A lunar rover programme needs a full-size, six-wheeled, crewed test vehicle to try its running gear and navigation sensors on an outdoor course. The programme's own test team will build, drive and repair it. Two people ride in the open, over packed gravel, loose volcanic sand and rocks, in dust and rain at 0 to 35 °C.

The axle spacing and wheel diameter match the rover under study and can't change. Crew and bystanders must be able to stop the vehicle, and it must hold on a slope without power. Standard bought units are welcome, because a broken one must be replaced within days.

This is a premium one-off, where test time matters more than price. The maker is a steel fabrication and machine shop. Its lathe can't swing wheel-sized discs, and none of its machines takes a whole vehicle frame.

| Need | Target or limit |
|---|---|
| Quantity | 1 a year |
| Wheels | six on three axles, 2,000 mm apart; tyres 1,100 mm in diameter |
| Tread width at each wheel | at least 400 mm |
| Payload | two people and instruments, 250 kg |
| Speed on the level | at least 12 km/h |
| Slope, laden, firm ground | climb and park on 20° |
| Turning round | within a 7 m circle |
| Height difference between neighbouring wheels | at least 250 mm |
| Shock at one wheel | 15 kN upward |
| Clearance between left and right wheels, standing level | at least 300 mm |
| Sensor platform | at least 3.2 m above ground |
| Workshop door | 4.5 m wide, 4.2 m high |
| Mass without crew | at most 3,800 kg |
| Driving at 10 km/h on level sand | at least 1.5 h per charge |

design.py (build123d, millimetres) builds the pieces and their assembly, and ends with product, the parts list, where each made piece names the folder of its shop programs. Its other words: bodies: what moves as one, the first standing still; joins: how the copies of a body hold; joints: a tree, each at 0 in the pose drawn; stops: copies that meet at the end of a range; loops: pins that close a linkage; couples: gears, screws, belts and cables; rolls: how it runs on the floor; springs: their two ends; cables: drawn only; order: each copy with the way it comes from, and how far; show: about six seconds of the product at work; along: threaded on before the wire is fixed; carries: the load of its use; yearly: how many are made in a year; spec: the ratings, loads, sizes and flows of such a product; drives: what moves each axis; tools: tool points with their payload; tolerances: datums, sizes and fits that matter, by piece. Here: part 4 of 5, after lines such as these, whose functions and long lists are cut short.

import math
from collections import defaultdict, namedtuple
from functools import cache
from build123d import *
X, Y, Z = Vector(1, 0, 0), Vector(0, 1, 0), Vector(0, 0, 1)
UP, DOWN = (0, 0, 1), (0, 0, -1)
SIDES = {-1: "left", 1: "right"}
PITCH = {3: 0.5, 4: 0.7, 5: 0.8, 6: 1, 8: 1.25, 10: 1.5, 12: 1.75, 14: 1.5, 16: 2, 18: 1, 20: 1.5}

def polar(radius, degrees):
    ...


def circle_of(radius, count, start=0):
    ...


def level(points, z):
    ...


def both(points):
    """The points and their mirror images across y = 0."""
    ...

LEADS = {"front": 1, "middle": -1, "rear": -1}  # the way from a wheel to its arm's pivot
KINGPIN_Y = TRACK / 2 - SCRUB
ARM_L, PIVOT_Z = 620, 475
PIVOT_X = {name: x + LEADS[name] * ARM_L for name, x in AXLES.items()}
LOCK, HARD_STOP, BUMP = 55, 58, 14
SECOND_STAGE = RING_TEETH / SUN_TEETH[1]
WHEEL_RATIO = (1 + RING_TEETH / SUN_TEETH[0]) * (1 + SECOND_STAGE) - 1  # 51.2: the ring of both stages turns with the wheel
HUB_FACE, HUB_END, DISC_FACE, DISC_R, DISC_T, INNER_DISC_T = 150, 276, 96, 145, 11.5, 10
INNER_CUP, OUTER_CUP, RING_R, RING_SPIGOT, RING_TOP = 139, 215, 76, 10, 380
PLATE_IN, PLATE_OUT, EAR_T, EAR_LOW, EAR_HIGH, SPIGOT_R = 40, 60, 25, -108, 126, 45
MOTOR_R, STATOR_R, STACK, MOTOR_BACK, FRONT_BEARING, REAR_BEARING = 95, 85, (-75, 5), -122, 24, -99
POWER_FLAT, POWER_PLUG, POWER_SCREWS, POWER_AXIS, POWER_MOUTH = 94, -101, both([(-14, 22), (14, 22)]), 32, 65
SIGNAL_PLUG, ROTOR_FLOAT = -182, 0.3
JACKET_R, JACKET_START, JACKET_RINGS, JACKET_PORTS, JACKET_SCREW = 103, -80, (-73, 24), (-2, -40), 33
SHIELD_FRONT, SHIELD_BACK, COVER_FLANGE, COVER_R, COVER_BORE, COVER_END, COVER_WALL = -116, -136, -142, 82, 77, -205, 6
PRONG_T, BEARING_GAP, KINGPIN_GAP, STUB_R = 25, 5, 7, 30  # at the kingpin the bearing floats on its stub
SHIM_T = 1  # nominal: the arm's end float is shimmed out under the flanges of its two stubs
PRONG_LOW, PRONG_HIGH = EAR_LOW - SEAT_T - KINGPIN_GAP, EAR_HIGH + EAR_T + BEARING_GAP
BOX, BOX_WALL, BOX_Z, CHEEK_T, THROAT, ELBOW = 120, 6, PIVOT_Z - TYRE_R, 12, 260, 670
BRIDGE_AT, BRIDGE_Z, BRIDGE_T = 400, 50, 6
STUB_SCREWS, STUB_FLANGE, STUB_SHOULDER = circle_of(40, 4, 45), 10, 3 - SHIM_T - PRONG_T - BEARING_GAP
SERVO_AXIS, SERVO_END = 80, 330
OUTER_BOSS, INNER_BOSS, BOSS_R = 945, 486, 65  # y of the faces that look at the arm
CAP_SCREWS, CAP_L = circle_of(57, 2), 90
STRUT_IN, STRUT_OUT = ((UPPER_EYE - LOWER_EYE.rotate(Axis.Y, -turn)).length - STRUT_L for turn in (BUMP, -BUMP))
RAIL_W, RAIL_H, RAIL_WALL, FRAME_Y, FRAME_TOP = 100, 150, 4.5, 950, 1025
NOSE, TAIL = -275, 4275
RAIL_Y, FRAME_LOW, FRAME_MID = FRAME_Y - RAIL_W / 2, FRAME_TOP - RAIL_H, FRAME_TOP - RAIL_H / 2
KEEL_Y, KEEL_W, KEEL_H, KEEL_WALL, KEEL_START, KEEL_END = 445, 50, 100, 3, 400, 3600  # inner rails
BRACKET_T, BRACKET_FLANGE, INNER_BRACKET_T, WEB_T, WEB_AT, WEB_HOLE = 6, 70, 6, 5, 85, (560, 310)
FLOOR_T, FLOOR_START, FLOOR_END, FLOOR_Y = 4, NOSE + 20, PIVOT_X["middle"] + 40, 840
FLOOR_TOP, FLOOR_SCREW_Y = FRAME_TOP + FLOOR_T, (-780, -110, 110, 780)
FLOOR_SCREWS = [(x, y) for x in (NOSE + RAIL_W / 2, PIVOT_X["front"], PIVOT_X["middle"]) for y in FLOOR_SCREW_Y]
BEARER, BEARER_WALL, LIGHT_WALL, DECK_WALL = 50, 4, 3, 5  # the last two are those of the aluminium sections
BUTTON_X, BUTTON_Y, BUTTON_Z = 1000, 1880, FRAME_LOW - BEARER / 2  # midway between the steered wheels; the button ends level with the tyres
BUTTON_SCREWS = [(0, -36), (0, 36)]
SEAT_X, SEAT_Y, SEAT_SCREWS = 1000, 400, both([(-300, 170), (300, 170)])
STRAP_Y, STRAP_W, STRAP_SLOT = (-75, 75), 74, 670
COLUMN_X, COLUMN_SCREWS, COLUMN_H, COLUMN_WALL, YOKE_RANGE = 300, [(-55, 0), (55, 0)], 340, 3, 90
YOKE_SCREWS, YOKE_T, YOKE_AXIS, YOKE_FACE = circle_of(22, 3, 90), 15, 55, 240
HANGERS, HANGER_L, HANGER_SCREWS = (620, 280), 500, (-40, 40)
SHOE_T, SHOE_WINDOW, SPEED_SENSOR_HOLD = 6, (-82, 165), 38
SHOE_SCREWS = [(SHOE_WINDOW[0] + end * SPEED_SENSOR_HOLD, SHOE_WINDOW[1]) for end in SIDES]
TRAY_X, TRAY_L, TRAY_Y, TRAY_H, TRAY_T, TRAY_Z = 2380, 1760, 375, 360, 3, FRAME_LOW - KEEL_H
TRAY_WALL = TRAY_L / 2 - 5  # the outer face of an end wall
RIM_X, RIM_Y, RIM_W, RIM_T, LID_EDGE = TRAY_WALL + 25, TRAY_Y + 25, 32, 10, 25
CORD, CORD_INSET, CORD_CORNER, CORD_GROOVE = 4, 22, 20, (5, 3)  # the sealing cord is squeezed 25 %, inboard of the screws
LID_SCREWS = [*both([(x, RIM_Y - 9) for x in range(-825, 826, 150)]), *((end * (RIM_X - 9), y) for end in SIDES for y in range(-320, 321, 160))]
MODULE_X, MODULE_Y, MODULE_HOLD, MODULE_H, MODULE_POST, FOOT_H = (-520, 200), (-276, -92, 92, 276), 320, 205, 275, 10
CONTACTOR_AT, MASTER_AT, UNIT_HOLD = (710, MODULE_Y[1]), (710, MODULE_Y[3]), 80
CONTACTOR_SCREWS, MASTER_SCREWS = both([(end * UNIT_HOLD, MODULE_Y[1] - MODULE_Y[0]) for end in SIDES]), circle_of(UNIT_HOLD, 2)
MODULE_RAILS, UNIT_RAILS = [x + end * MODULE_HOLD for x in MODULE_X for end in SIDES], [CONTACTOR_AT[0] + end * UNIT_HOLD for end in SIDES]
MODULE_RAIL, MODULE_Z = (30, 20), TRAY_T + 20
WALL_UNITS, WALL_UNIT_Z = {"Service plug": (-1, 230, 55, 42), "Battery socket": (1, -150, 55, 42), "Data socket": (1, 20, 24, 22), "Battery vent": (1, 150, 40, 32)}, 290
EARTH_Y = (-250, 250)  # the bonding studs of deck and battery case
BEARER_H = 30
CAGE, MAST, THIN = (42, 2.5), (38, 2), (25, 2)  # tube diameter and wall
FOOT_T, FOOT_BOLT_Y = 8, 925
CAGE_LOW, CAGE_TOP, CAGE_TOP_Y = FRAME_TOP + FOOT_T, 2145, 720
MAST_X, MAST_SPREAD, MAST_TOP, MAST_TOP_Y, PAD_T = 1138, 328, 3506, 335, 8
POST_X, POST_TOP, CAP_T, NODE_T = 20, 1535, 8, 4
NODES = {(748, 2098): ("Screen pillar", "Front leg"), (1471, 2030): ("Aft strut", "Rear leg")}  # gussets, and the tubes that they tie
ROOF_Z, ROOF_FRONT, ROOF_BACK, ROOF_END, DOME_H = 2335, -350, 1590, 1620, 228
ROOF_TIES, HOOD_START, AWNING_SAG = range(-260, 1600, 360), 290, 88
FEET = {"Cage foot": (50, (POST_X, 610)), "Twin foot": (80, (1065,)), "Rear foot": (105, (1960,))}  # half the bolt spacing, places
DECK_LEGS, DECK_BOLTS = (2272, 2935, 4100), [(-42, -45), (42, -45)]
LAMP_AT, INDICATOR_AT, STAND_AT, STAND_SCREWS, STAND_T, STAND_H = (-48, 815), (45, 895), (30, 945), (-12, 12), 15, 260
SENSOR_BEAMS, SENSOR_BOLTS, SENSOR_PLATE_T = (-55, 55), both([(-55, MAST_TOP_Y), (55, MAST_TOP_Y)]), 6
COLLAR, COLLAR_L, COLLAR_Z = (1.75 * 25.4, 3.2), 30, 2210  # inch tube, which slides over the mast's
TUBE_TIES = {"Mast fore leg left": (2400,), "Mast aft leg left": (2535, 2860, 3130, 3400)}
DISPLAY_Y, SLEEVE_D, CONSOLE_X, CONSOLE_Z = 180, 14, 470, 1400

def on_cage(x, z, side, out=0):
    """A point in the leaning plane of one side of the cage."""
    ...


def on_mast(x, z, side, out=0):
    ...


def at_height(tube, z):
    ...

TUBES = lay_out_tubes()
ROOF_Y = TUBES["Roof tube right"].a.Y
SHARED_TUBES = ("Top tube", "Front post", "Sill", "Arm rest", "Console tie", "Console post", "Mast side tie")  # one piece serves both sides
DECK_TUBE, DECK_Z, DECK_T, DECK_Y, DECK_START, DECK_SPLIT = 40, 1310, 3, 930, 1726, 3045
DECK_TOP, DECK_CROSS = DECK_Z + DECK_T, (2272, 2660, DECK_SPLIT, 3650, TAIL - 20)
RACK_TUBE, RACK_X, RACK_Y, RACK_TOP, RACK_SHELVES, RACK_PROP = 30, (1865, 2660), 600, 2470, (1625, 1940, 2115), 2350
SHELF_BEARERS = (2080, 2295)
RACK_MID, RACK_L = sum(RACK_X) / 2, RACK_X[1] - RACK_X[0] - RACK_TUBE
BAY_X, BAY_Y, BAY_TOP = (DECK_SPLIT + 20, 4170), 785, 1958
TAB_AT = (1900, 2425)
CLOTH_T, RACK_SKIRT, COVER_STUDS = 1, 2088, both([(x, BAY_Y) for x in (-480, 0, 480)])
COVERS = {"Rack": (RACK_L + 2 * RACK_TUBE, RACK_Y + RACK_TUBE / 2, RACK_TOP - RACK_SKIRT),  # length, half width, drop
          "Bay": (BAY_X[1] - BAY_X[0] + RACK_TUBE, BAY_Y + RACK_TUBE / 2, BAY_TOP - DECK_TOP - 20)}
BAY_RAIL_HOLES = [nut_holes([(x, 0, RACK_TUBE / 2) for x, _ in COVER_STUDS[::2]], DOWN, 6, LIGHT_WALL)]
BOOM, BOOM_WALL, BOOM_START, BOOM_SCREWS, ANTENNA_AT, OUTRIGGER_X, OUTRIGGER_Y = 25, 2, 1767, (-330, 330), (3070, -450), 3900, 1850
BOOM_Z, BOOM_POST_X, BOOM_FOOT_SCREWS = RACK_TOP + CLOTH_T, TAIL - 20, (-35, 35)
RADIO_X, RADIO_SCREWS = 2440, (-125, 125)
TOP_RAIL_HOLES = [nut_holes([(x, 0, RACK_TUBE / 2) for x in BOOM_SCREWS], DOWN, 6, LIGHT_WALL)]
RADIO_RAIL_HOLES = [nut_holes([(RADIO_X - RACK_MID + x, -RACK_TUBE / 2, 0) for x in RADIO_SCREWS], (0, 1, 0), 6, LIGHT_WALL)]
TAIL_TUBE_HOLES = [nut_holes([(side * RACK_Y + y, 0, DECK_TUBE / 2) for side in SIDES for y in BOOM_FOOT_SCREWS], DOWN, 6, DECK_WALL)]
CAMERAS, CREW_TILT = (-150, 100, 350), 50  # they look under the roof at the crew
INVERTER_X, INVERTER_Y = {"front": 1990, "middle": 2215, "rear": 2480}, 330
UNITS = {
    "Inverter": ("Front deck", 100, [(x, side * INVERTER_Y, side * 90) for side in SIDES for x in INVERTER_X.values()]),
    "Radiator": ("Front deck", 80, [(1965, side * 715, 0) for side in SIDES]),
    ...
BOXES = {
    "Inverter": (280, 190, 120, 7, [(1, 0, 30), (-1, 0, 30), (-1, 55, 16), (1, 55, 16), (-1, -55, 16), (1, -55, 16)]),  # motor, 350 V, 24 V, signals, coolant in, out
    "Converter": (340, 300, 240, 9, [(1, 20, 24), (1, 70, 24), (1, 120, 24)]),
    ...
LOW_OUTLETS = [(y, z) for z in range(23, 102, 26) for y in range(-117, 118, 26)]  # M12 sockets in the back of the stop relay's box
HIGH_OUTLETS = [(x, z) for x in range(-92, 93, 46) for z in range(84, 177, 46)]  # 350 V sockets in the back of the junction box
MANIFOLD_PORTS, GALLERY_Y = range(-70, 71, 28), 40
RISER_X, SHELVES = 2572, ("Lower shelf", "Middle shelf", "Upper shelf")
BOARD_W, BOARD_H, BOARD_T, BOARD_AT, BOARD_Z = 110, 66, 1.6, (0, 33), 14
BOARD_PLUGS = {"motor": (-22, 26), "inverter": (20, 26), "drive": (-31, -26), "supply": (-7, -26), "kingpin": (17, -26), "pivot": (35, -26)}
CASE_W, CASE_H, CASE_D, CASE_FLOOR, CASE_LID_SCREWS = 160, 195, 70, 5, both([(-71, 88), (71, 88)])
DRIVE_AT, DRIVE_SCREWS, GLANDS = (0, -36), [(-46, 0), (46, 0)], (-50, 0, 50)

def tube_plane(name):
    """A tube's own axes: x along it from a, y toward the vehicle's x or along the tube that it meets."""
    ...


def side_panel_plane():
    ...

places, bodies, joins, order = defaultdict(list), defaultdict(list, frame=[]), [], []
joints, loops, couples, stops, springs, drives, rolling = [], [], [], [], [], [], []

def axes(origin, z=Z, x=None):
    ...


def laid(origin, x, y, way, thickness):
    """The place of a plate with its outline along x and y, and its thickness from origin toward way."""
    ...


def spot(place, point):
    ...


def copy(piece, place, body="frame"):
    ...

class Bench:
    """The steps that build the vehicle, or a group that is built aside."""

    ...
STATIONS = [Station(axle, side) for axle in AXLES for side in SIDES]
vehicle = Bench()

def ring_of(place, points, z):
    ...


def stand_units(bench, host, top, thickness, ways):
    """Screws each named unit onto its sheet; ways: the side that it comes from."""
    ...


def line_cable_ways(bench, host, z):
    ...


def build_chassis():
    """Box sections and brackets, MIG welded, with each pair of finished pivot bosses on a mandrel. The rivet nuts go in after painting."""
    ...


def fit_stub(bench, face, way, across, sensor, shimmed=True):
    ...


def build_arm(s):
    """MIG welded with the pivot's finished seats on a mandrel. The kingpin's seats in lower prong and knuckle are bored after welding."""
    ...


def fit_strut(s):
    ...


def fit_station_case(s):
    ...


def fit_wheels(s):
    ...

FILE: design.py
def fit_station(s):
    vehicle.take(build_arm(s), -Z, 700)
    fit_stub(vehicle, s.pivot(OUTER_BOSS + PRONG_T), s.out, X, True)
    fit_stub(vehicle, s.pivot(INNER_BOSS - PRONG_T), -s.out, X, False)
    cap = axes(s.pivot(OUTER_BOSS + PRONG_T), s.out, X * -s.side)
    vehicle.put("Pivot cap", cap, s.out, 60)
    vehicle.screws(6, 100, ring_of(cap, CAP_SCREWS, CAP_L), s.out)
    fit_strut(s)
    fit_station_case(s)
    fit_wheels(s)

    swing = s.joint("suspension", "hinge", "frame", s.arm, s.pivot((OUTER_BOSS + INNER_BOSS) / 2), Z.cross(s.toward), range=[-BUMP, BUMP], holds_by="load")  # the ground moves it against the spring
    s.joint("strut eye", "hinge", s.arm, s.damper, s.eyes[0], Y)
    s.joint("strut", "slide", s.damper, s.rod, s.eyes[0], (s.eyes[1] - s.eyes[0]).normalized(), range=[STRUT_IN, STRUT_OUT])
    loops.append({"between": [s.rod, "frame"], "at": tuple(s.eyes[1]), "axis": tuple(Y)})
    stops.extend({"joint": swing, "at": end, "between": [s.tube, s.piston]} for end in (-BUMP, BUMP))
    steer = s.joint("steering", "hinge", s.arm, s.knuckle, s.centre, Z, range=[-LOCK, LOCK])
    wheel = s.joint("drive", "hinge", s.knuckle, s.wheel, s.at(0, (INNER_CUP + OUTER_CUP) / 2, 0), -Y)
    rotor = s.joint("motor", "hinge", s.knuckle, s.rotor, s.at(0, sum(STACK) / 2, 0), -Y)
    stage = s.joint("first stage", "hinge", s.knuckle, s.carrier, s.at(0, 335, 0), -Y)
    couples.append({"follows": stage, "drive": wheel, "ratio": -SECOND_STAGE, "between": [s.input_carrier, s.ring_gear], "unit": True})
    couples.append({"follows": rotor, "drive": stage, "ratio": WHEEL_RATIO / SECOND_STAGE, "between": [s.sun, s.input_carrier], "unit": True})
    # Wheel: 28 and 55 N m at the motor, 3700 rpm, 51.2 : 1, 93 %. Steering: 4.8 N m at the servo, 484 : 1, 74 %; the drive limits its peak.
    drives.append({"joint": wheel, "by": [s.stator, s.magnets], "rated": 1300, "peak": 2500, "speed": 432, "brake": True})
    drives.append({"joint": steer, "by": [s.servo, s.output], "rated": 1700, "peak": 2000, "speed": 30, "brake": True})
    rolling.append([wheel, *s.tyres])


def fit_battery():
    """A welded, sealed case that is closed on the bench. It is lifted between the inner rails, and drops out the same way."""
    bench, place = Bench("battery"), Pos(TRAY_X, 0, TRAY_Z)
    across = lambda x, z: axes(spot(place, (x, 0, z)), Z, Y)
    tray = bench.put("Battery tray", place)
    walls = [bench.put(piece, laid(spot(place, (end * TRAY_WALL, 0, 0)), Y, Z, X * -end, TRAY_T), X * end, 60, weld=tray) for end, piece in ((-1, "Tray front"), (1, "Tray end"))]
    bench.many("Module rail", [across(x, (TRAY_T + MODULE_Z) / 2) for x in MODULE_RAILS + UNIT_RAILS], Z, 400, weld=tray)
    bench.many("Battery bearer", [across(x, -BEARER_H / 2) for x in MODULE_RAILS], -Z, 60, weld=tray)
    bench.put("Tray rim", place * Pos(0, 0, TRAY_H), Z, 60, weld=[tray, *walls])
    bench.put("Earth stud", axes(spot(place, (TRAY_WALL, EARTH_Y[1], WALL_UNIT_Z)), X), X, 30, weld=walls[1])
    units = [("Contactor unit", [CONTACTOR_AT], CONTACTOR_SCREWS), ("Battery master", [MASTER_AT], MASTER_SCREWS),
             ("Battery module", [(x, y) for x in MODULE_X for y in MODULE_Y], circle_of(MODULE_HOLD, 2))]
    for piece, spots, screws in units:
        stands = [place * Pos(x, y, MODULE_Z) for x, y in spots]
        bench.many(piece, stands, Z, 400)
        bench.screws(8, 25, [point for stand in stands for point in ring_of(stand, screws, FOOT_H)], Z)
    for piece, (end, y, _, half) in WALL_UNITS.items():
        wall = axes(spot(place, (end * TRAY_WALL, y, WALL_UNIT_Z)), X * end)
        bench.put(piece, wall, X * end, 60)
        bench.screws(6, 12, ring_of(wall, circle_of(half, 2), -TRAY_T), X * -end)
    top = TRAY_H + RIM_T
    bench.put("Sealing cord", place * Pos(0, 0, top - CORD_GROOVE[1] + CORD / 2), Z, 20)
    bench.put("Battery lid", axes(spot(place, (0, 0, top + TRAY_T)), -Z), Z, 80)
    bench.screws(6, 12, ring_of(place, LID_SCREWS, top + TRAY_T), Z)
    vehicle.take(bench, -Z, 700)
    vehicle.many("Screw M10x30", [axes((TRAY_X + x, side * KEEL_Y, TRAY_Z - BEARER_WALL), -Z) for x in MODULE_RAILS for side in SIDES], -Z, 70)


def fit_cockpit():
    bench = Bench("floor")
    bench.put("Floor", Pos(0, 0, FRAME_TOP))
    stand_units(bench, "Floor", FLOOR_TOP, FLOOR_T, {"Pedal unit": Z, "Brake reservoir": Z})
    vehicle.take(bench, Z, 100)
    vehicle.screws(6, 20, level(FLOOR_SCREWS, FLOOR_TOP), Z)
    seats = [Pos(SEAT_X, side * SEAT_Y, FLOOR_TOP) for side in SIDES]
    vehicle.many("Seat", seats, Z, 300)
    vehicle.screws(8, 35, [point for seat in seats for point in ring_of(seat, SEAT_SCREWS, 8)], Z)
    bench, foot = Bench("steering column"), Pos(COLUMN_X, -SEAT_Y, FLOOR_TOP)
    base = bench.put("Column plate", foot)
    column = bench.put("Column", axes(foot.position + Z * FOOT_T, X, Z), Z, 60, weld=base)
    head = foot * Pos(0, 0, FOOT_T + COLUMN_H)
    bench.put("Column plate", head, Z, 60, weld=column)
    vehicle.take(bench, Z, 100)
    vehicle.screws(8, 35, ring_of(foot, COLUMN_SCREWS, FOOT_T), Z)
    place = axes(head.position + Z * (FOOT_T + YOKE_AXIS), X, Y)
    unit, shaft = vehicle.unit([("Steering unit", "frame"), ("Steering shaft", "yoke")], place, Z, 100)
    vehicle.screws(8, 20, ring_of(head, COLUMN_SCREWS, 0), -Z)
    vehicle.put("Yoke", place * Pos(0, 0, YOKE_FACE), X, 60, "yoke")
    vehicle.screws(6, 25, ring_of(place, YOKE_SCREWS, YOKE_FACE + YOKE_T), X, "yoke")
    joints.append({"name": "yoke", "type": "hinge", "on": "frame", "moves": "yoke", "at": tuple(spot(place, (0, 0, 120))), "axis": tuple(X),
                   "range": [-YOKE_RANGE, YOKE_RANGE], "holds_by": "hand"})
    stops.extend({"joint": "yoke", "at": end, "between": [shaft, unit]} for end in (-YOKE_RANGE, YOKE_RANGE))

    bench = Bench("speed sensor frame")
    shoe_at = Pos(NOSE - 20, sum(HANGERS) / 2, FRAME_MID + 70 - HANGER_L - SHOE_T)
    shoe = bench.put("Sensor shoe", shoe_at)
    bench.many("Hanger", [axes((NOSE - 20, y, FRAME_MID + 70), -X, -Z) for y in HANGERS], Z, 60, weld=shoe)
    bench.put("Speed sensor", shoe_at * Pos(*SHOE_WINDOW, SHOE_T), Z, 100)
    bench.screws(6, 16, ring_of(shoe_at, SHOE_SCREWS, 0), -Z)
    vehicle.take(bench, -X, 150)
    vehicle.screws(8, 25, [(NOSE - LIGHT_WALL, y, FRAME_MID + z) for y in HANGERS for z in HANGER_SCREWS], -X)
    for s in STATIONS[:2]:
        place = axes((BUTTON_X, s.side * BUTTON_Y, BUTTON_Z), s.out, X * -s.side)
        vehicle.put("Stop button", place, s.out, 60)
        vehicle.screws(5, 12, ring_of(place, BUTTON_SCREWS, 6), s.out)


def fit_cage():
    """Cage, mast and roof frame are one TIG weldment, which is bolted onto the rails."""
    bench, made = Bench("cage"), {}

    def tube(name, way, *others, travel=150):
        piece = name.rsplit(" ", 1)[0] if name.rsplit(" ", 1)[0] in SHARED_TUBES else name
        place = tube_plane(name).location * Rot(180 * (name == "Front post right"), 0, 0)
        met = [n for n in made if n in TUBES[name].cuts + TUBES[name].crosses or name in TUBES[n].cuts]
        made[name] = bench.put(piece, place, way.normalized(), travel, weld=[*others, *(made[n] for n in met)])

    def along(name):
        return (TUBES[name].b - TUBES[name].a).normalized()

    feet = {(x, side): copy(piece, laid((x, side * RAIL_Y, FRAME_TOP), X, Y * side, Z, FOOT_T)) for piece, (_, spots) in FEET.items() for x in spots for side in SIDES}
    bench.step(feet.values())
    pads = []
    for side, s in SIDES.items():
        up, post_foot, leg_foot, twin_foot, rear_foot = along(f"Front post {s}"), *(name for (_, on), name in feet.items() if on == side)
        for name, foot in (("Front post", post_foot), ("Front leg", leg_foot), ("Fore strut", twin_foot), ("Aft strut", twin_foot)):
            tube(f"{name} {s}", up, foot)
        tube(f"Rear brace {s}", X, rear_foot)
        tube(f"Rear leg {s}", X, rear_foot)
        for name in ("Sill", "Console post", "Console tie", "Arm rest"):
            tube(f"{name} {s}", up, travel=1200)
        cap = bench.put("Post cap", laid((0, 0, POST_TOP), X, Y * side, Z, CAP_T), Z, 100, weld=made[f"Front post {s}"])
        tube(f"Screen pillar {s}", Z, cap)
        tube(f"Top tube {s}", up)
        outward = up.cross(X) * side
        for (x, z), tied in NODES.items():
            bench.put("Node plate", axes(on_cage(x, z, side) + outward * CAGE[0] / 2, outward), outward, 60, weld=[made[f"{name} {s}"] for name in tied])
        mast_up = on_mast(0, 1, side) - on_mast(0, 0, side)
        for name in ("Mast fore leg", "Mast aft leg"):
            leg = f"{name} {s}"
            tube(leg, mast_up)
            bench.put("Mast collar", axes(at_height(TUBES[leg], COLLAR_Z), along(leg)), along(leg), 1450, weld=made[leg])
        tube(f"Mast side tie {s}", -mast_up, travel=300)
        pads.append(bench.put("Mast pad", Pos(MAST_X, side * MAST_TOP_Y, MAST_TOP), Z, 60, weld=[made[f"Mast {end} leg {s}"] for end in ("fore", "aft")]))
    for name in ("Dash bar", "Front hoop bar", "Rear hoop bar", "Harness bar", "Mast fore tie", "Mast aft tie"):
        tube(name, -sum((along(leg) for leg in TUBES[name].cuts), Vector()), travel=200)
    bench.many("Spacer sleeve", [Pos(POST_X, side * DISPLAY_Y, TUBES["Dash bar"].a.Z) for side in SIDES], Z, 60, weld=made["Dash bar"])
    for side, s in SIDES.items():
        tube(f"Roof tube {s}", Y * -side, travel=100)
        tube(f"Roof stay {s}", Y * side)
    tube("Roof rear tube", X)
    tube("Roof front tube", -X)
    panel = side_panel_plane()[0].location
    bench.put("Side panel", panel * Pos(0, 0, -1.5), -X, 100, weld=made["Front leg left"])
    vehicle.take(bench, Z, 1200)
    for side in SIDES:
        vehicle.screws(12, 40, [(x + end * half, side * FOOT_BOLT_Y, CAGE_LOW) for half, spots in FEET.values() for x in spots for end in (-1, 1)], Z, then=Y * side * 300)

    outward = spot(panel, (0, 0, 1)) - panel.position
    vehicle.put("Side display", panel * Pos(-180, 0, -1.5) * Rot(180, 0, 0), -outward, 80)
    vehicle.screws(6, 12, ring_of(panel, [(-230, 0), (-130, 0)], 1.5), outward)
    for side, s in SIDES.items():
        on_cap = lambda at, z=0: Vector(at[0], side * at[1], POST_TOP + z)
        vehicle.put("Head lamp", Pos(on_cap(LAMP_AT)), -X, 150)
        vehicle.put("Indicator", Pos(on_cap(INDICATOR_AT)), Y * side, 150)
        vehicle.screws(6, 20, [on_cap(at, CAP_T) for at in (LAMP_AT, INDICATOR_AT)], Z)
        vehicle.put("Mirror stand", laid(on_cap(STAND_AT, CAP_T) - Y * STAND_T / 2, X, Z, Y, STAND_T), Y * side, 100)
        vehicle.screws(6, 20, [on_cap(STAND_AT) + X * x for x in STAND_SCREWS], -Z)
        vehicle.put("Mirror", Pos(on_cap(STAND_AT, CAP_T + STAND_H) + X * 55), Z, 40)
        console = axes(on_cage(CONSOLE_X, CONSOLE_Z, side), along(f"Console post {s}"))
        vehicle.put("Console", console, along(f"Console post {s}"), 50)
        vehicle.screws(6, 65, [spot(console, (35, 0, 0))], X)
        foot = Vector(POST_X, side * DISPLAY_Y, TUBES["Dash bar"].a.Z)
        vehicle.put("Display", Pos(foot), Z, 80)
        vehicle.screws(8, 55, [foot - Z * CAGE[0] / 2], -Z)
        for y in STRAP_Y:
            vehicle.tie("Harness strap", Pos(SEAT_X, side * SEAT_Y + y, FLOOR_TOP), "tie", made["Harness bar"])
            vehicle.tie("Grab strap", axes((TUBES["Rear hoop bar"].a.X, side * SEAT_Y + y, TUBES["Rear hoop bar"].a.Z), Y, -X), "tie", made["Rear hoop bar"])
    for leg, heights in TUBE_TIES.items():
        for z in heights:
            vehicle.tie("Tube tie", axes(at_height(TUBES[leg], z), along(leg)), "tie", made[leg])
    ties = [vehicle.tie("Roof tie", axes((x, side * ROOF_Y, ROOF_Z), X), "tie", made[f"Roof tube {s}"]) for side, s in SIDES.items() for x in ROOF_TIES]
    ties += [vehicle.tie("Roof tie", axes((x, y, ROOF_Z), Y), "tie", made[f"Roof {end} tube"]) for x, end in ((ROOF_FRONT, "front"), (ROOF_BACK, "rear")) for y in (-400, 0, 400)]
    vehicle.tie("Awning", axes((0, 0, ROOF_Z - THIN[0] / 2 - CLOTH_T), -Z), "sew", *ties)
    vehicle.tie("Roof hood", Pos(0, 0, ROOF_Z + THIN[0] / 2 + CLOTH_T), "sew", *(name for name, place in zip(ties, places["Roof tie"]) if place.position.X > HOOD_START))

    bench, top = Bench("sensor head"), MAST_TOP + PAD_T + 40 + SENSOR_PLATE_T
    deck = bench.put("Sensor plate", Pos(0, 0, top - SENSOR_PLATE_T))
    bench.many("Sensor beam", [axes((MAST_X + x, 0, MAST_TOP + PAD_T + 20), Z, Y) for x in SENSOR_BEAMS], -Z, 60, weld=deck)
    line_cable_ways(bench, "Sensor plate", top - SENSOR_PLATE_T)
    stand_units(bench, "Sensor plate", top, SENSOR_PLATE_T, {"Lidar": Z, "Mast antenna": Z, "Mast camera": Z})
    vehicle.take(bench, Z, 60)
    vehicle.many("Screw M8x12", [Pos(MAST_X + x, y, MAST_TOP + PAD_T + LIGHT_WALL) for x, y in SENSOR_BOLTS], Z, 70)


def fit_deck():
    """Deck, rack and bay frame are one aluminium weldment, fitted out on the bench."""
    bench, mid = Bench("deck"), DECK_Z - DECK_TUBE / 2
    across, upright = lambda x, z: axes((x, 0, z), Z, Y), lambda x, y, z: axes((x, y, z), X, Z)
    cross = [copy("Deck cross tube" if x != DECK_CROSS[-1] else "Deck tail tube", across(x, mid)) for x in DECK_CROSS]
    bench.step(cross)
    sides = {side: bench.put("Deck side", Pos(DECK_START, side * DECK_Y, mid), Y * side, weld=cross) for side in SIDES}
    runners = bench.many("Deck runner", [Pos(RACK_X[0] + DECK_TUBE / 2, side * RACK_Y, mid) for side in SIDES], -X, weld=cross[0])
    bench.many("Rack sill", [Pos(DECK_CROSS[0] + DECK_TUBE / 2, side * RACK_Y, mid) for side in SIDES], Z, 60, weld=cross[:2])
    nose = bench.put("Deck nose tube", across(RACK_X[0], mid), -X, weld=runners)
    for side in SIDES:
        for x in DECK_LEGS:
            leg = bench.put("Deck leg", upright(x, side * DECK_Y, CAGE_LOW), -Z, 60, weld=sides[side])
            bench.put("Deck foot", laid((x, side * DECK_Y, FRAME_TOP), X, Y * side, Z, FOOT_T), -Z, 60, weld=leg)
    bench.rivet_nuts(TAIL_TUBE_HOLES, cross[-1])
    front = bench.put("Front deck", Pos(0, 0, DECK_Z), Z, 60, weld=[*sides.values(), nose, *cross[:3]])
    rear = bench.put("Rear deck", Pos(0, 0, DECK_Z), Z, 60, weld=[*sides.values(), *cross[2:]])
    bench.put("Earth stud", axes((DECK_CROSS[3], EARTH_Y[0], DECK_Z - DECK_TUBE), -Z), -Z, 30, weld=cross[3])

    posts = {(x, side): bench.put("Rack post", upright(x, side * RACK_Y, (DECK_TOP + RACK_TOP) / 2), Z, 60, weld=front) for x in RACK_X for side in SIDES}
    for z, sheet in (*zip(RACK_SHELVES, SHELVES), (RACK_TOP, None)):
        rails = []
        for side in SIDES:
            piece = "Rack top rail" if z == RACK_TOP else "Radio rail" if (z, side) == (RACK_SHELVES[1], -1) else "Rack rail"
            rails.append(bench.put(piece, Pos(RACK_MID, side * RACK_Y, z - RACK_TUBE / 2), Y * side, weld=[posts[x, side] for x in RACK_X]))
        if z == RACK_SHELVES[1]:
            bench.put("Rack prop", upright(RACK_PROP, -RACK_Y, (RACK_SHELVES[0] + DECK_T + z - RACK_TUBE) / 2), -Y, weld=[rails[0], board])
        else:
            for x in RACK_X:
                bench.put("Rack cross rail", across(x, z - RACK_TUBE / 2), X * math.copysign(1, x - RACK_MID), weld=[posts[x, side] for side in SIDES])
        if sheet:
            bearers = bench.many("Rack cross rail", [across(x, z - RACK_TUBE / 2) for x in SHELF_BEARERS], Z, 900, weld=rails)
            board = bench.put(sheet, Pos(0, 0, z), Z, 900, weld=rails + bearers)
    nuts = [(RADIO_RAIL_HOLES, "Radio rail-1"), *((TOP_RAIL_HOLES, rail) for rail in rails)]

    posts = {(x, side): bench.put("Bay post", upright(x, side * BAY_Y, (DECK_TOP + BAY_TOP) / 2), Z, 60, weld=rear) for x in BAY_X for side in SIDES}
    for side in SIDES:
        nuts.append((BAY_RAIL_HOLES, bench.put("Bay rail", Pos(sum(BAY_X) / 2, side * BAY_Y, BAY_TOP - RACK_TUBE / 2), Z, weld=[posts[x, side] for x in BAY_X])))
    for x in BAY_X:
        bench.put("Bay cross rail", across(x, BAY_TOP - RACK_TUBE / 2), Z, weld=[posts[x, side] for side in SIDES])

    for table, host in nuts:
        bench.rivet_nuts(table, host)
    for sheet, z in zip(("Front deck", *SHELVES), (DECK_Z, *RACK_SHELVES)):
        line_cable_ways(bench, sheet, z)
    stand_units(bench, "Upper shelf", RACK_SHELVES[2] + DECK_T, DECK_T, {"Computer": Y, "Controller": -Y, "Logger": -Y})
    stand_units(bench, "Middle shelf", RACK_SHELVES[1] + DECK_T, DECK_T, {"Network switch": -Y, "Stop relay": Y})
    stand_units(bench, "Lower shelf", RACK_SHELVES[0] + DECK_T, DECK_T, {"Extinguisher": Y, "Inertial unit": Y, "Converter": -Y})
    stand_units(bench, "Front deck", DECK_TOP, DECK_T, {"Coolant manifold": Y, "Inverter": None})
    stand_units(bench, "Rear deck", DECK_TOP, DECK_T, {"Buffer battery": -Y, "Charger": Y})
    vehicle.take(bench, Z, 8, X * 2700)
    vehicle.screws(10, 30, level(both([(x + dx, DECK_Y + dy) for x in DECK_LEGS for dx, dy in DECK_BOLTS]), CAGE_LOW), Z)
    stand_units(vehicle, "Front deck", DECK_TOP, DECK_T, {name: Z for name in ("Radiator", "Junction box", "Brake unit", "Coolant tank", "Coolant pump")})

    for name, (x0, x1), top in (("Rack", RACK_X, RACK_TOP), ("Bay", BAY_X, BAY_TOP)):
        sewn, (length, half_width, _) = Bench(f"{name.lower()} tarpaulin"), COVERS[name]
        middle = Vector((x0 + x1) / 2, 0, top)
        cover = sewn.put(f"{name} cover", axes(middle + Z * CLOTH_T, -Z))
        for way in (Y, -Y):
            sewn.put(f"{name} side", axes(middle + way * half_width - Z * CLOTH_T, way, Z.cross(way)), -Z, 100, sew=cover)
        for way in (X, -X):
            sewn.put(f"{name} curtain", axes(middle + way * length / 2 + Z * CLOTH_T, way, Z.cross(way)), way, 50, sew=cover)
        if name == "Rack":
            sewn.put("Cover tab", axes((TAB_AT[0], -half_width - 2 * CLOTH_T, TAB_AT[1]), -Y), -Y, 30, sew=cover)
        vehicle.take(sewn, Z, 700)
    vehicle.many("Cover screw", [Pos(sum(BAY_X) / 2 + x, y, BAY_TOP + CLOTH_T) for x, y in COVER_STUDS], Z, 30)
    radio = axes((RADIO_X, -RACK_Y - RACK_TUBE / 2, RACK_SHELVES[1] - RACK_TUBE / 2), -Y)
    vehicle.put("Radio", radio, Z, 800)
    vehicle.screws(6, 25, ring_of(radio, [(x, 0) for x in RADIO_SCREWS], 6), -Y)

    bench, z = Bench("booms"), BOOM_Z + BOOM / 2
    booms = bench.many("Boom", [Pos(BOOM_START, side * RACK_Y, z) for side in SIDES])
    bench.many("Boom tie", [across(x, z) for x in (BOOM_START + BOOM, TAIL - 60)], Z, 60, weld=booms)
    bench.put("Antenna bar", across(ANTENNA_AT[0], z), Z, 60, weld=booms)
    bench.put("Outrigger", across(OUTRIGGER_X, z + BOOM), Z, 60, weld=booms)
    for side, boom in zip(SIDES, booms):
        post = bench.put("Boom post", upright(BOOM_POST_X, side * RACK_Y, DECK_TOP + 6), -Z, 60, weld=boom)
        bench.put("Boom foot", Pos(BOOM_POST_X, side * RACK_Y, DECK_TOP), -Z, 60, weld=post)
    bench.put("Satellite antenna", Pos(*ANTENNA_AT, BOOM_Z + BOOM) * Rot(0, 0, -90), Z, 60)
    bench.many("Screw M6x12", [axes((ANTENNA_AT[0], ANTENNA_AT[1] + y, BOOM_Z + BOOM - BOOM_WALL), -Z) for y in (-20, 20)], -Z, 45)
    hung = [(BOOM_START + BOOM, y, BOOM_Z) for y in CAMERAS] + [(OUTRIGGER_X, side * (OUTRIGGER_Y - 45), BOOM_Z + BOOM) for side in SIDES]
    for piece, points in (("Crew camera", hung[:len(CAMERAS)]), ("Camera", hung[len(CAMERAS):])):
        bench.many(piece, [axes(point, -Z, -Y) for point in points], -Z, 60)
    bench.many("Screw M6x12", [Pos(x, y + dy, top + BOOM_WALL) for x, y, top in hung for dy in (-20, 20)], Z, 45)
    vehicle.take(bench, Z, 1300)
    vehicle.many("Screw M6x20", [Pos(RACK_MID + x, y, BOOM_Z + BOOM_WALL) for x, y in both([(x, RACK_Y) for x in BOOM_SCREWS])], Z, 50)
    vehicle.screws(6, 25, level(both([(BOOM_POST_X, RACK_Y + y) for y in BOOM_FOOT_SCREWS]), DECK_TOP + 6), Z)


build_chassis()
for station in STATIONS:
    fit_station(station)
fit_cockpit()
fit_cage()
fit_deck()
fit_battery()


# ================================================================ Cables and hoses
# 350 V, 250 A (500 A for 10 s): eight modules and the service plug in series, disconnect unit, battery socket, two 70 mm2 leads, distribution box. From its fuses:
#   75 A to each of the six inverters and on to the wheel motor, 9 A to each steering drive and on to the servo, 10 A to the converter, 19 A from the charger.
#   All drives at their rating, with the converter, draw 225 A; at their peak and at full speed, 430 A. As the battery runs low the controller holds 500 A.
#   The battery master reads the modules' cell monitors on one chain, and the service plug's interlock. It works the contactors, limits inverters
#   and charger over CAN, and on a fault opens the stop loop first.
#   Both poles float under the insulation monitor; chassis, deck and battery case are bonded, and the motors through their cables' earth cores.
# 24 V, 100 A: converter and buffer battery, then the fused distribution in the stop relay's box. One cable from there to each station board
#   (3 A: wheel brake 1.25 A, steering drive and servo brake 1 A), each inverter, the brake unit, pump, fan, computers, switch, consoles, displays and lamps.
# 5 V, 0.1 A: each station board makes it for its two angle sensors. Resolver and thermistor pass through that board to the inverter.
# 48 V over Ethernet from the switch: radio, cameras, lidar. The antennas are fed by the navigation unit.
# Stop loop, two channels: both consoles, both outside buttons and the radio stop in series, to the safety relay. Opening it takes safe torque off
#   from all twelve drives, drops the spring brakes and then opens the battery's contactors.
# Brakes: twin reservoir, the pedal's tandem master cylinder, two closed lines to separating pistons in the brake unit. That has its own reservoir,
#   and one hose to each caliper: three on each circuit, crosswise.
# Coolant, 12 l a minute for 5.5 kW: pump, manifold, six branches (inverter, then its motor's jacket), manifold, both radiators.
# The cores of one run are drawn as one cable, and its ties and small plugs are left out
cables, lanes = [], defaultdict(int)
ORANGE, BLUE, GREEN, EARTH, LEAD, HOSE = "#d8541e rubber", "#1f3f9e rubber", "#6f9a8c rubber", "#86a42c rubber", "black rubber", "#26282b rubber"
UNDER_DECK, RISER, BESIDE_RAIL = 1213, Vector(RISER_X, 0, 0), FRAME_Y + 30


def cable(d, finish, *corners, bend=6):
    """A cable round its corners; each is a point of the frame, (body, point), or a tie (body, point, direction) that it passes straight.
    bend: the radius, in diameters, where there is room."""
    held = [(c[0], *map(Vector, c[1:])) if isinstance(c[0] if isinstance(c, tuple) else 0, str) else ("frame", Vector(c)) for c in corners]
    legs = [b[1] - a[1] for a, b in zip(held, held[1:])]
    fixed = [k in (0, len(legs)) or len(corner) == 3 for k, corner in enumerate(held)]
    room = [leg.length / (1.05 if fixed[k] or fixed[k + 1] else 2) for k, leg in enumerate(legs)]
    through = [(*held[0], legs[0])]
    for k, (body, corner, *tie) in enumerate(held[1:-1]):
        reach = min(room[k], room[k + 1], bend * d)
        through += [(body, corner, *tie)] if tie else [(body, corner + leg.normalized() * reach * way, leg) for leg, way in ((legs[k], -1), (legs[k + 1], 1))]
    through.append((*held[-1], legs[-1]))
    kept = [now for now, after in zip(through, through[1:]) if (after[1] - now[1]).length > 1] + through[-1:]
    cables.append({"d": d, "finish": finish, "through": [[body, [round(v, 1) for v in p], [round(v, 3) for v in way.normalized()]] for body, p, way in kept]})


def lane(bundle, size=5, pitch=12):
    """The next free place in a bundle, as a shift that keeps its cables side by side along x, y and z."""
    lanes[bundle] += 1
    column, row = lanes[bundle] % size, lanes[bundle] // size % size
    return (Vector(column, row, (column + row) % size) - Vector(1, 1, 1) * (size - 1) / 2) * pitch


def shifted(shift, *points):
    return [Vector(point) + shift for point in points]


def port(piece, point, way, reach=50, number=0):
    """A socket on a copy, and the corner in front of it."""
    return [spot(places[piece][number], Vector(point) + Vector(way) * out) for out in (0, reach)]


def socket(piece, index, reach=50, number=0):
    length, _, height, _, sockets = BOXES[piece]
    way, y, _ = sockets[index]
    return port(piece, (way * (length / 2 + 22), y, height / 2), (way, 0, 0), reach, number)


def distribution(z):
    """From the next socket of the stop relay's box to the riser, and along it to the height z; with the cable's lane."""
    shift = lane("riser", 7, 10)
    lanes["24 V"] += 1
    outlet = port("Stop relay", (BOXES["Stop relay"][0] / 2 + 14, *LOW_OUTLETS[lanes["24 V"]]), (1, 0, 0), 45)
    return [*outlet, *(RISER + shift + Z * height for height in (outlet[0].Z - shift.Z, z))], shift


def high_voltage():
    """From the next fused socket in the back of the distribution box, over the inverters."""
    x, z = HIGH_OUTLETS[lanes["fuses"]]
    lanes["fuses"] += 1
    outlet = port("Junction box", (x, 107, z), (0, 1, 0), 95 - (z - 84) / 2)
    return [*outlet, Vector(outlet[0].X, -565, 1500 + (z - 84) / 2 + 11 * (lanes["fuses"] % 2))]


def wire_station(s, index):
    """Outside the frame the orange traction cables run in black abrasion sleeves."""
    arm, knuckle = (lambda *p: (s.arm, s.at(*p))), (lambda *p: (s.knuckle, s.at(*p)))
    inverter, x = index // 2 + 3 * (s.side > 0), INVERTER_X[s.axle]
    on_case = lambda *p: spot(s.case, p)
    plug = lambda name: [on_case(BOARD_AT[0] + BOARD_PLUGS[name][0], BOARD_AT[1] + BOARD_PLUGS[name][1], z) for z in (BOARD_Z + 9, 50)]
    terminal = lambda way: on_case(0, GLANDS[0], 50) + way * 40
    gland = lambda way, row, out: [on_case(0, GLANDS[row], 50) + way * (CASE_W / 2 + reach) for reach in (-8, out)]

    def along_arm(k):
        """Round the bracket's edge and under the straps of the arm."""
        up = BOX_Z - 30 + 13 * k
        edge = s.at(ARM_L - 170, FRAME_Y + 22 - KINGPIN_Y, up)
        return [edge + Z * 110, edge, arm(ARM_L - 185, BOX / 2 + 7 - ELBOW, up), arm(150 + 9 * k, BOX / 2 + 7 - ELBOW, up), arm(80 + 5 * k, BOX / 2 + 20 - ELBOW, 15 + 8 * k)]

    def to_knuckle(y, out):
        """Along the neck, up the cable bridge, and in a slack arch to the kingpin's axis, between motor and upper ear."""
        lean = abs(y) / 70  # the outer lines have further to go at full lock
        tie = (*arm(y, 14 - BRIDGE_AT, BRIDGE_Z + 8), Z - s.out * lean)
        return [arm(y, -505, -4), arm(y, 14 + 25 * lean - BRIDGE_AT, -4), tie, (*knuckle(y, -35, gap), s.out), knuckle(y, out, gap)]

    def to_arm(k):
        """Down through the deck and the webs, and along the beam's inner face; k: its place beside the traction cable."""
        shift, lift = (X + Z) * 17 * k, Z * (WEB_HOLE[1] + 12 * (s.axle == "middle"))
        ahead = [Vector(PIVOT_X["middle"] + 130, s.side * WEB_HOLE[0], PIVOT_Z + WEB_HOLE[1] - 12)] * (s.axle == "front")
        webs = [s.pivot(WEB_HOLE[0]) + lift + s.toward * way for way in (130, -150)[s.axle == "middle":]]
        run = shifted(shift, Vector(x, s.side * 549, PIVOT_Z) + lift, *ahead, *webs)
        inboard, up, along = -ELBOW - BOX / 2 - 12, BOX_Z + 17 * k, 8 + 17 * k * LEADS[s.axle]
        return [*run, arm(ARM_L - 158 + along, inboard, up), arm(along, inboard, up), arm(along, inboard, 50 + 17 * k), arm(along, -590, 50 + 17 * k)]

    gap, barrel, barb = (JACKET_R + EAR_HIGH) / 2, POWER_FLAT + POWER_AXIS, -JACKET_R - 20
    cable(18, LEAD, *socket("Inverter", 0, 57, inverter), *to_arm(0), *to_knuckle(1, 20), knuckle(barrel, 20, gap), knuckle(barrel, 20, 0),
          knuckle(barrel, POWER_PLUG + POWER_MOUTH, 0), bend=4)
    cable(8, LEAD, *plug("motor"), *gland(-s.toward, 2, 62), *along_arm(0), *to_knuckle(28, -11), knuckle(85, -11, 95), knuckle(85, -130, 72),
          knuckle(135, SIGNAL_PLUG, 55), knuckle(135, SIGNAL_PLUG, 0), knuckle(COVER_R + 18, SIGNAL_PLUG, 0), bend=4)
    servo = PRONG_HIGH + PRONG_T + SERVO_AXIS
    cable(11, LEAD, terminal(-s.toward), *gland(-s.toward, 0, 56), *along_arm(1), arm(60, -470, 120), arm(0, -400, servo), arm(0, -SERVO_END - 22, servo))
    under = PRONG_LOW - PRONG_T - STUB_FLANGE - 22
    cable(4, LEAD, *plug("kingpin"), *gland(-s.toward, 1, 44), *along_arm(2), arm(92, -400, -60), arm(92, -300, under + 22), arm(45, -90, under + 22),
          arm(15, -30, under - 22), arm(0, 0, under - 22), arm(0, 0, under))

    # Coolant: manifold, inverter, motor, and back over the inverter.
    supply, back = (port("Coolant manifold", (MANIFOLD_PORTS[2 * (index // 2) + index % 2], y, 72), UP, 80) for y in (GALLERY_Y, -GALLERY_Y))
    inlet, outlet = socket("Inverter", 4, 45, inverter), socket("Inverter", 5, 45, inverter)
    cable(12, HOSE, *supply, Vector(inlet[1].X, inlet[1].Y, supply[1].Z), *inlet[::-1])
    for k, y, out, z in ((s.side, -15, 23, JACKET_PORTS[0]), (-s.side, -28, 10, JACKET_PORTS[1])):
        way = Vector(x + 17 * k, s.side * 549, DECK_TOP + 15)
        start = [*outlet, way] if k == s.side else [*back, *(Vector(way.X, s.side * py, back[1].Z + 12) for py in (150, 549))]
        cable(12, HOSE, *start, *to_arm(k), *to_knuckle(y, out), knuckle(barb, (2 * out + z) / 3, gap), knuckle(barb, z, 32), bend=4)
    sensor = [s.pivot(OUTER_BOSS + PRONG_T + y) for y in (SHIM_T + STUB_FLANGE + 22, 55)]
    cable(4, LEAD, *plug("pivot"), *gland(-s.toward, 1, 36), sensor[1] + Z * 115 - s.toward * 116, sensor[1] + Z * 115, *sensor[::-1])
    cable(4, LEAD, *plug("drive"), on_case(BOARD_PLUGS["drive"][0], DRIVE_AT[1] + 28, 50))

    def along_rail(row):
        """From under the deck, over the rail and along its outer face to a gland of the station's case."""
        shift = lane(f"rail {s.side} {s.axle == 'rear'}", 3, 11)
        last = gland(s.toward, row, 60 + 22 * (2 - row))[::-1]
        run = [(2480, 820, UNDER_DECK), (2480, BESIDE_RAIL, 1050), (2700, BESIDE_RAIL, 960)] if s.axle == "rear" else [
            (2160, 820, UNDER_DECK), (2160, BESIDE_RAIL, 1050), (1810, BESIDE_RAIL, 950), (1600, BESIDE_RAIL, 880), (1390, BESIDE_RAIL, 930)]
        run = shifted(shift, *((px, s.side * py, pz) for px, py, pz in run))
        return [*run, Vector(last[0].X, run[-1].Y, run[-1].Z - 25), *last]

    start, shift = distribution(UNDER_DECK)
    cable(8, LEAD, *start, *along_rail(1), *plug("supply")[::-1])
    start = socket("Inverter", 3, 40, inverter)
    cable(8, GREEN, *start, *((x, s.side * 526, z) for z in (DECK_TOP + 20, UNDER_DECK)), *along_rail(2), *plug("inverter")[::-1])
    start, way = high_voltage(), Vector(2130, 0, 0) + lane("deck", 3, 14)
    cable(9, LEAD, *start, Vector(start[-1].X, way.Y - 50, start[-1].Z), way + Z * 1420, way + Z * UNDER_DECK, *along_rail(0), terminal(s.toward))
    start, end = high_voltage(), socket("Inverter", 1, 75, inverter)
    cable(15, ORANGE, *start, Vector(start[-1].X, -400, start[-1].Z), Vector(x, end[1].Y, start[-1].Z), *end[::-1])
    start, shift = distribution(1550)
    end = socket("Inverter", 2, 45, inverter)
    cable(8, LEAD, *start, Vector(end[1].X, end[1].Y, start[-1].Z), *end[::-1])

    # The brake hose leaves the valve block, loops over the deck's edge and runs along the rail.
    shift, down = lane(f"hose {s.side}", 3, 11), s.at(ARM_L - 175, BESIDE_RAIL + 25 - KINGPIN_Y, 330)
    start = port("Brake unit", (25, 55 - 22 * index, 150), (1, 0, 0), 230)
    run = [(2960, 900, 1400), (2990, 1000, 1300), (3070, 1000, 1140), (2960, 1000, 1020)]
    run += [(3200, 1010, 930)] if s.axle == "rear" else [(2576, 990, 1085), (1980, 1000, 1040), (1750, 1000, 965)] + [(1460, 975, 1056), (1200, 975, 1055)] * (s.axle == "front")
    run = shifted(shift, *((px, s.side * py, pz) for px, py, pz in run))
    cable(11, BLUE, *start, *run, *[down + Z * 110 + s.toward * 250] * (s.axle != "middle"), down, *along_arm(3), *to_knuckle(17, 2),
          knuckle(215, 2, gap), knuckle(DISC_R + 95, 72, 70), knuckle(DISC_R + 95, 72, 0), knuckle(DISC_R + 56, 72, 0), bend=4)

def wire_battery():
    at = lambda x, y, z: Vector(TRAY_X + x, y, TRAY_Z + z)
    over, posts = MODULE_Z + MODULE_H + 60, MODULE_Z + MODULE_H + 12
    inside = lambda piece, x=0: port(piece, (x, 0, -25), DOWN, 60)

    def arch(d, finish, a, b, z=over):
        cable(d, finish, a, *(Vector(p.X, p.Y, TRAY_Z + z) for p in (a, b)), b)

    chain = [(x, y, way) for y, way in zip(MODULE_Y, (-1, 1, -1, 1)) for x in MODULE_X[::way]]
    poles = [at(x + MODULE_POST * way * end, y, posts) for x, y, way in chain for end in (-1, 1)]
    contactors = [port("Contactor unit", (-45, y, 170), UP)[0] for y in (-100, 0)]
    links = list(zip([contactors[0], *poles[1::2]], [*poles[::2], contactors[1]]))
    for pole, way in zip(links.pop(len(links) // 2), SIDES):  # the service plug parts the battery in the middle
        cable(16, ORANGE, pole, Vector(pole.X, pole.Y, TRAY_Z + over + 25), at(300, WALL_UNITS["Service plug"][1] + 14 * way, over + 25), *inside("Service plug", 14 * way)[::-1])
    for a, b in links:
        arch(16, ORANGE, a, b)
    for k, (y, way) in enumerate(zip((-100, 0), SIDES)):
        stud, inner = port("Contactor unit", (55, y, 110), UP)[0], inside("Battery socket", 14 * way)
        cable(16, ORANGE, stud, Vector(stud.X, inner[0].Y, inner[0].Z), inner[0])
        start, end = port("Battery socket", (14 * way, 0, 55), UP, 75), port("Junction box", (40 - 60 * k, -99, 128), (0, -1, 0), 58)
        run = [(2870, -640 - 30 * k, UNDER_DECK), (2830, -870, 1130), (2720, -890, 1250), (2500, -890, 1235), (2380, -985, 1150), (2295, -988, 1180)]
        cable(18, ORANGE, *start, Vector(start[1].X, start[1].Y, UNDER_DECK), *shifted(Vector(-20, 0, -8) * k, *run), *end[::-1])

    master = [port("Battery master", (x, 0, 72), UP)[0] for x in range(-39, 40, 26)]
    monitors = [at(x, y + 55 * end, posts) for x, y, _ in chain[::-1] for end in (1, -1)]
    for a, b in zip([master[0], *monitors[1::2]], monitors[::2]):
        arch(6, LEAD, a, b, over - 22)
    cable(5, LEAD, master[1], *(at(x, MASTER_AT[1] - 92, over + 45) for x in (MASTER_AT[0], -700)), *port("Service plug", (0, 16, -25), DOWN, 60)[::-1])
    arch(8, LEAD, master[2], port("Contactor unit", (70, 130, 90), UP)[0], 170)
    cable(10, LEAD, master[3], Vector(master[3].X, master[3].Y, TRAY_Z + WALL_UNIT_Z), *inside("Data socket")[::-1])
    (start, shift), end = distribution(UNDER_DECK), port("Data socket", (0, 0, 35), UP, 60)
    cable(10, LEAD, *start, Vector(end[1].X, end[1].Y, start[-1].Z), *end[::-1])
    cable(8, EARTH, *port("Earth lug", (28, 0, 5), (1, 0, 0), 120, 0), *port("Earth stud", (0, 0, 18), UP, 90, 0)[::-1])
    cable(8, EARTH, *port("Earth lug", (28, 0, 5), (1, 0, 0), 30, 1), *port("Earth stud", (0, 0, 18), UP, 45, 1)[::-1])


def wire_rack():
    def under_hem(end):
        return [Vector(x, end[1].Y, DECK_TOP + 9) for x in (2900, end[1].X - 110)] + end[::-1]

    def link(d, finish, start, end, *between):
        """Between two units of the rack, by the riser."""
        shift = lane("riser", 7, 10)
        cable(d, finish, *start, *(Vector(RISER.X + shift.X, shift.Y, p.Z) for p in (start[-1], (between or end[::-1])[0])), *between, *end[::-1])

    link(10, ORANGE, high_voltage(), socket("Converter", 0, 230))
    start, end = high_voltage(), socket("Charger", 0, 45)
    cable(12, ORANGE, *start, (2850, start[-1].Y, start[-1].Z), *under_hem(end))
    link(16, LEAD, socket("Converter", 1, 230), socket("Stop relay", 0, 70), Vector(RISER_X, 210, 2005), Vector(2153, 210, 2005))
    link(16, LEAD, socket("Converter", 2, 230), socket("Buffer battery", 0, 45), Vector(2700, -60, 1530), *under_hem(socket("Buffer battery", 0, 45))[:2])
    link(6, BLUE, socket("Controller", 0, 60), socket("Network switch", 10, 50), Vector(2540, -220, 1990))
    link(6, BLUE, socket("Computer", 0, 40), socket("Network switch", 9, 70), Vector(2540, -250, 2000))
    for piece, index in (("Controller", 1), ("Computer", 1), ("Logger", 0), ("Network switch", 1), ("Inertial unit", 0)):
        end = socket(piece, index, 25)
        cable(7, LEAD, *distribution(end[0].Z)[0][:3 if piece == "Network switch" else 4], *end[::-1][piece == "Inertial unit":])
    fans = [port("Radiator", (0, 75, 200), (0, 1, 0), 60), port("Radiator", (0, 55, 222), UP, 70, 1)]
    for end in (port("Coolant pump", (0, 0, 103), UP, 100), *fans, port("Brake unit", (-40, 60, 150), (0, 1, 0), 200)):
        start, shift = distribution(1550)
        cable(8, LEAD, *start, Vector(end[1].X, math.copysign(500, end[1].Y), start[-1].Z), *end[::-1])

    # The coolant's main hoses; the tank is teed into the return at the left radiator
    (low, high), (right_low, right_high) = ([port("Radiator", (136, 0, z), (1, 0, 0), 60, number) for z in (30, 215)] for number in (0, 1))
    back, supply = (port("Coolant manifold", (-115, side * GALLERY_Y, 25), (-1, 0, 0), 425) for side in SIDES)
    cable(18, HOSE, *back, (1810, -550, 1400), (1810, -550, 1560), (2161, -570, 1560), *high[::-1])
    cable(18, HOSE, *low, (2161, -620, 1335), (2103, -570, 1335), (2103, -400, 1335), (2103, -200, 1425), (2103, 520, 1425), (2161, 590, 1528), *right_high[::-1])
    cable(18, HOSE, right_low[0], right_low[1], *port("Coolant pump", (-90, 0, 60), (-1, 0, 0), 70)[::-1])
    cable(18, HOSE, *port("Coolant pump", (90, 0, 60), (1, 0, 0), 60), (2600, 640, 1373), (1930, 640, 1345), (1900, 550, 1345), (1810, 540, 1345), *supply[::-1])
    cable(10, HOSE, *port("Coolant tank", (0, -140, 262), DOWN, 35), (2400, -690, 1560), (2160, -690, 1570), high[0])


def wire_cockpit():
    def forward(x):
        """Under the deck, over the battery and between the seats."""
        start, shift = distribution(UNDER_DECK)
        return [*start, *shifted(shift, (1460, 0, UNDER_DECK), (1400, 0, FLOOR_TOP + 38), (x, 0, FLOOR_TOP + 38))]

    def up_post(side, z):
        run, shift = forward(150), lane(f"post {side}", 2, 8)
        return [*run, *shifted(shift, (150, side * 800, FLOOR_TOP + 14), *(on_cage(POST_X + 32, height, side, -36) for height in (FLOOR_TOP + 90, z)))]

    for k, side in enumerate(SIDES):
        cable(6, LEAD, *up_post(side, 1420), *port("Head lamp", (32, 0, -110), (1, 0, 0), 25, k)[::-1])
        cable(5, LEAD, *up_post(side, 1400), *port("Indicator", (21, 0, -110), (1, 0, 0), 25, k)[::-1])
        cable(7, LEAD, *up_post(side, 1490), (POST_X + 32, side * 420, 1500), *port("Display", (0, side * 170, 75), (0, side, 0), 45, k)[::-1])
        cable(7, LEAD, *forward(540), on_cage(540, FLOOR_TOP + 14, side, -70), on_cage(410, 1290, side, -45), *port("Console", (-70, -side * 40, 45), (0, -side, 0), 35, k)[::-1])
        end = port("Stop button", (0, 44, 3), (0, 1, 0), 45, k)
        start, shift = distribution(UNDER_DECK)
        cable(5, LEAD, *start, *((x, side * y, z) for x, y, z in ((2130, 820, UNDER_DECK), (2130, 965, 1045), (1810, 962, 990), (1060, 962, 960),
                                                                   (BUTTON_X, 960, 884), (BUTTON_X, 1835, 884))), *end[::-1])
    cable(6, LEAD, *forward(570), on_cage(570, FLOOR_TOP + 14, -1, -70), on_cage(610, 1500, -1, -40), *port("Side display", (70, 55, 12), (0, 1, 0), 30)[::-1])
    cable(7, LEAD, *forward(130), (130, -SEAT_Y, FLOOR_TOP + 60), *port("Steering unit", (0, 0, -94), DOWN, 76)[::-1])
    cable(6, LEAD, *forward(100), *port("Pedal unit", (130, 0, 12), (1, 0, 0), 60)[::-1])
    cable(6, LEAD, *forward(-220), (NOSE - 30, 520, FLOOR_TOP + 40), (NOSE - 70, 560, 900), *port("Speed sensor", (0, 0, 64), UP, 120)[::-1])
    for k, y in enumerate((-20, 20)):  # the two brake circuits
        cable(8, HOSE, *port("Brake reservoir", (38, y / 2, 110), (1, 0, 0), 87), port("Pedal unit", (-114, 40 + y, 54), UP)[0])
        run = shifted(Vector(0, 14 * k, 0), (130, -762, FLOOR_TOP + 6), (1450, -762, FLOOR_TOP + 6), (2850, -767, 1100), (2850, -767, 1353))
        cable(8, HOSE, *port("Pedal unit", (-130, y - 40, 38), (-1, 0, 0), 110 - 14 * k), *run, *port("Brake unit", (25, 42 + 14 * k, 40), (1, 0, 0), 120)[::-1])


def wire_mast():
    leg, top = TUBES["Mast aft leg left"], MAST_TOP + PAD_T + 40 + SENSOR_PLATE_T
    up_leg = lambda z: at_height(leg, z) + (X * 30 if z < 2750 else Y * 44)
    behind_rack = [(2340, -260, 2060), (2740, -520, 2060), (2720, -560, 2330)]
    coil = [Vector(1280 + x, -560 + 1.2 * k, 2515 + z) for k in range(25) for x, z in [polar(90, 45 * k)]]  # spare length
    ends = {"Lidar": ((-82, 0, 20), (-1, 0, 0)), "Mast camera": ((35, 0, 22), (1, 0, 0)), "Mast antenna": ((0, -32, 11), (0, -1, 0))}
    for k, (piece, (point, way)) in enumerate(ends.items()):
        shift = Vector(0, -8 * k, 0)
        start = socket("Network switch", 8 - k, 40) if piece != "Mast antenna" else [*port("Inertial unit", (0, 50, 35), (0, 1, 0), 40), Vector(RISER_X - 20, 30, 1700), Vector(RISER_X - 20, 30, 2060)]
        end = port(piece, point, way, 30)
        cable(7, "#1f5a4c rubber" if piece == "Lidar" else LEAD, *start, *shifted(shift, *behind_rack, (2690, -650, 2370), (2380, -650, 2200), (2120, -650, 2125), (1700, -650, 2105), (1540, -690, 2200), (1455, -668, 2420)),
              *coil * (piece == "Lidar"), *shifted(shift, up_leg(2520) + X * 15, up_leg(2700), up_leg(2745) + Y * 40, up_leg(2860), up_leg(3400), (MAST_X, -152, MAST_TOP - 40), (MAST_X, -152, top + 18)),
              *[(MAST_X + 100, -100, top + 20)] * (piece == "Mast antenna"), *end[::-1])

    ends = [port(piece, (0, -27.5, 22), (0, -1, 0), 20, k) for piece in ("Crew camera", "Camera") for k in range(len(places[piece]))]
    ends += [port("Satellite antenna", (0, -32, 11), (0, -1, 0), 40)]
    for k, end in enumerate(ends):
        shift, rail = lane("boom", 3, 7), Vector(end[1].X, -RACK_Y + 26, BOOM_Z + 12)
        start = socket("Network switch", 2 + k, 40) if k < 5 else [*port("Inertial unit", (0, -50, 35), (0, -1, 0), 40), Vector(RISER_X - 20, -30, 1700), Vector(RISER_X - 20, -30, 2060)]
        spare = [Vector(2775 + 0.6 * x, -600 + n, 2330 + z) for n in range(11) for x, z in [polar(110, 180 - 45 * n)]] * (k == 3)
        if k < 3:
            over = [Vector(end[1].X, y, rail.Z + 4 + 7 * k) for y in (rail.Y + shift.Y, end[1].Y)]
        else:
            over = shifted(shift, (2900, rail.Y, BOOM_Z - 24), rail - Z * 36) if k < 5 else [Vector(2900, end[1].Y, end[1].Z)]
        cable(6, LEAD, *start, *shifted(shift, *behind_rack), *(spare or shifted(shift, (2740, rail.Y, BOOM_Z + 16))), *over, *end[::-1])
    cable(6, LEAD, *socket("Network switch", 0, 30), (2310, -560, 2010), (2270, -650, 1980), (2300, -690, 1790), *port("Radio", (0, -45, 45), (0, -1, 0), 70)[::-1])


for number, station in enumerate(STATIONS):
    wire_station(station, number)
wire_battery()
wire_rack()
wire_cockpit()
wire_mast()


# ================================================================ What each piece is
def made(material, finish, *names):
    return {name: {"folder": name.lower().replace(" ", "_"), "material": material, "finish": finish} for name in names}


def bought(name, grams, finish, *threads, material="mild steel S235"):
    return {"bought": name, "material": material, "grams": grams, "finish": finish, **({"threads": [t for group in threads for t in group]} if threads else {})}


def thread(d, points, way, length, male=False, pitch=None):
    return [{"male": male, "d": d, "pitch": pitch or PITCH[d], "from": tuple(p), "to": tuple(Vector(p) + Vector(way) * length)} for p in points]


def feet(half):
    return thread(6, [(-half, 0, 0), (half, 0, 0)], UP, 14)


def unit(name, description, grams, finish):
    return {name: bought(description, grams, finish, feet(UNITS[name][1]), material=CAST_AL)}


S235, S355, AL, AL_TUBE, AL_SHEET, CAST_AL = "mild steel S235", "structural steel S355", "aluminium 6061-T6", "aluminium 6063-T6", "aluminium 5052-H32", "aluminium A380"
GREY, WHITE, DARK, BLACK = "#8b909a paint", "white paint", "#33363a paint", "black plastic"
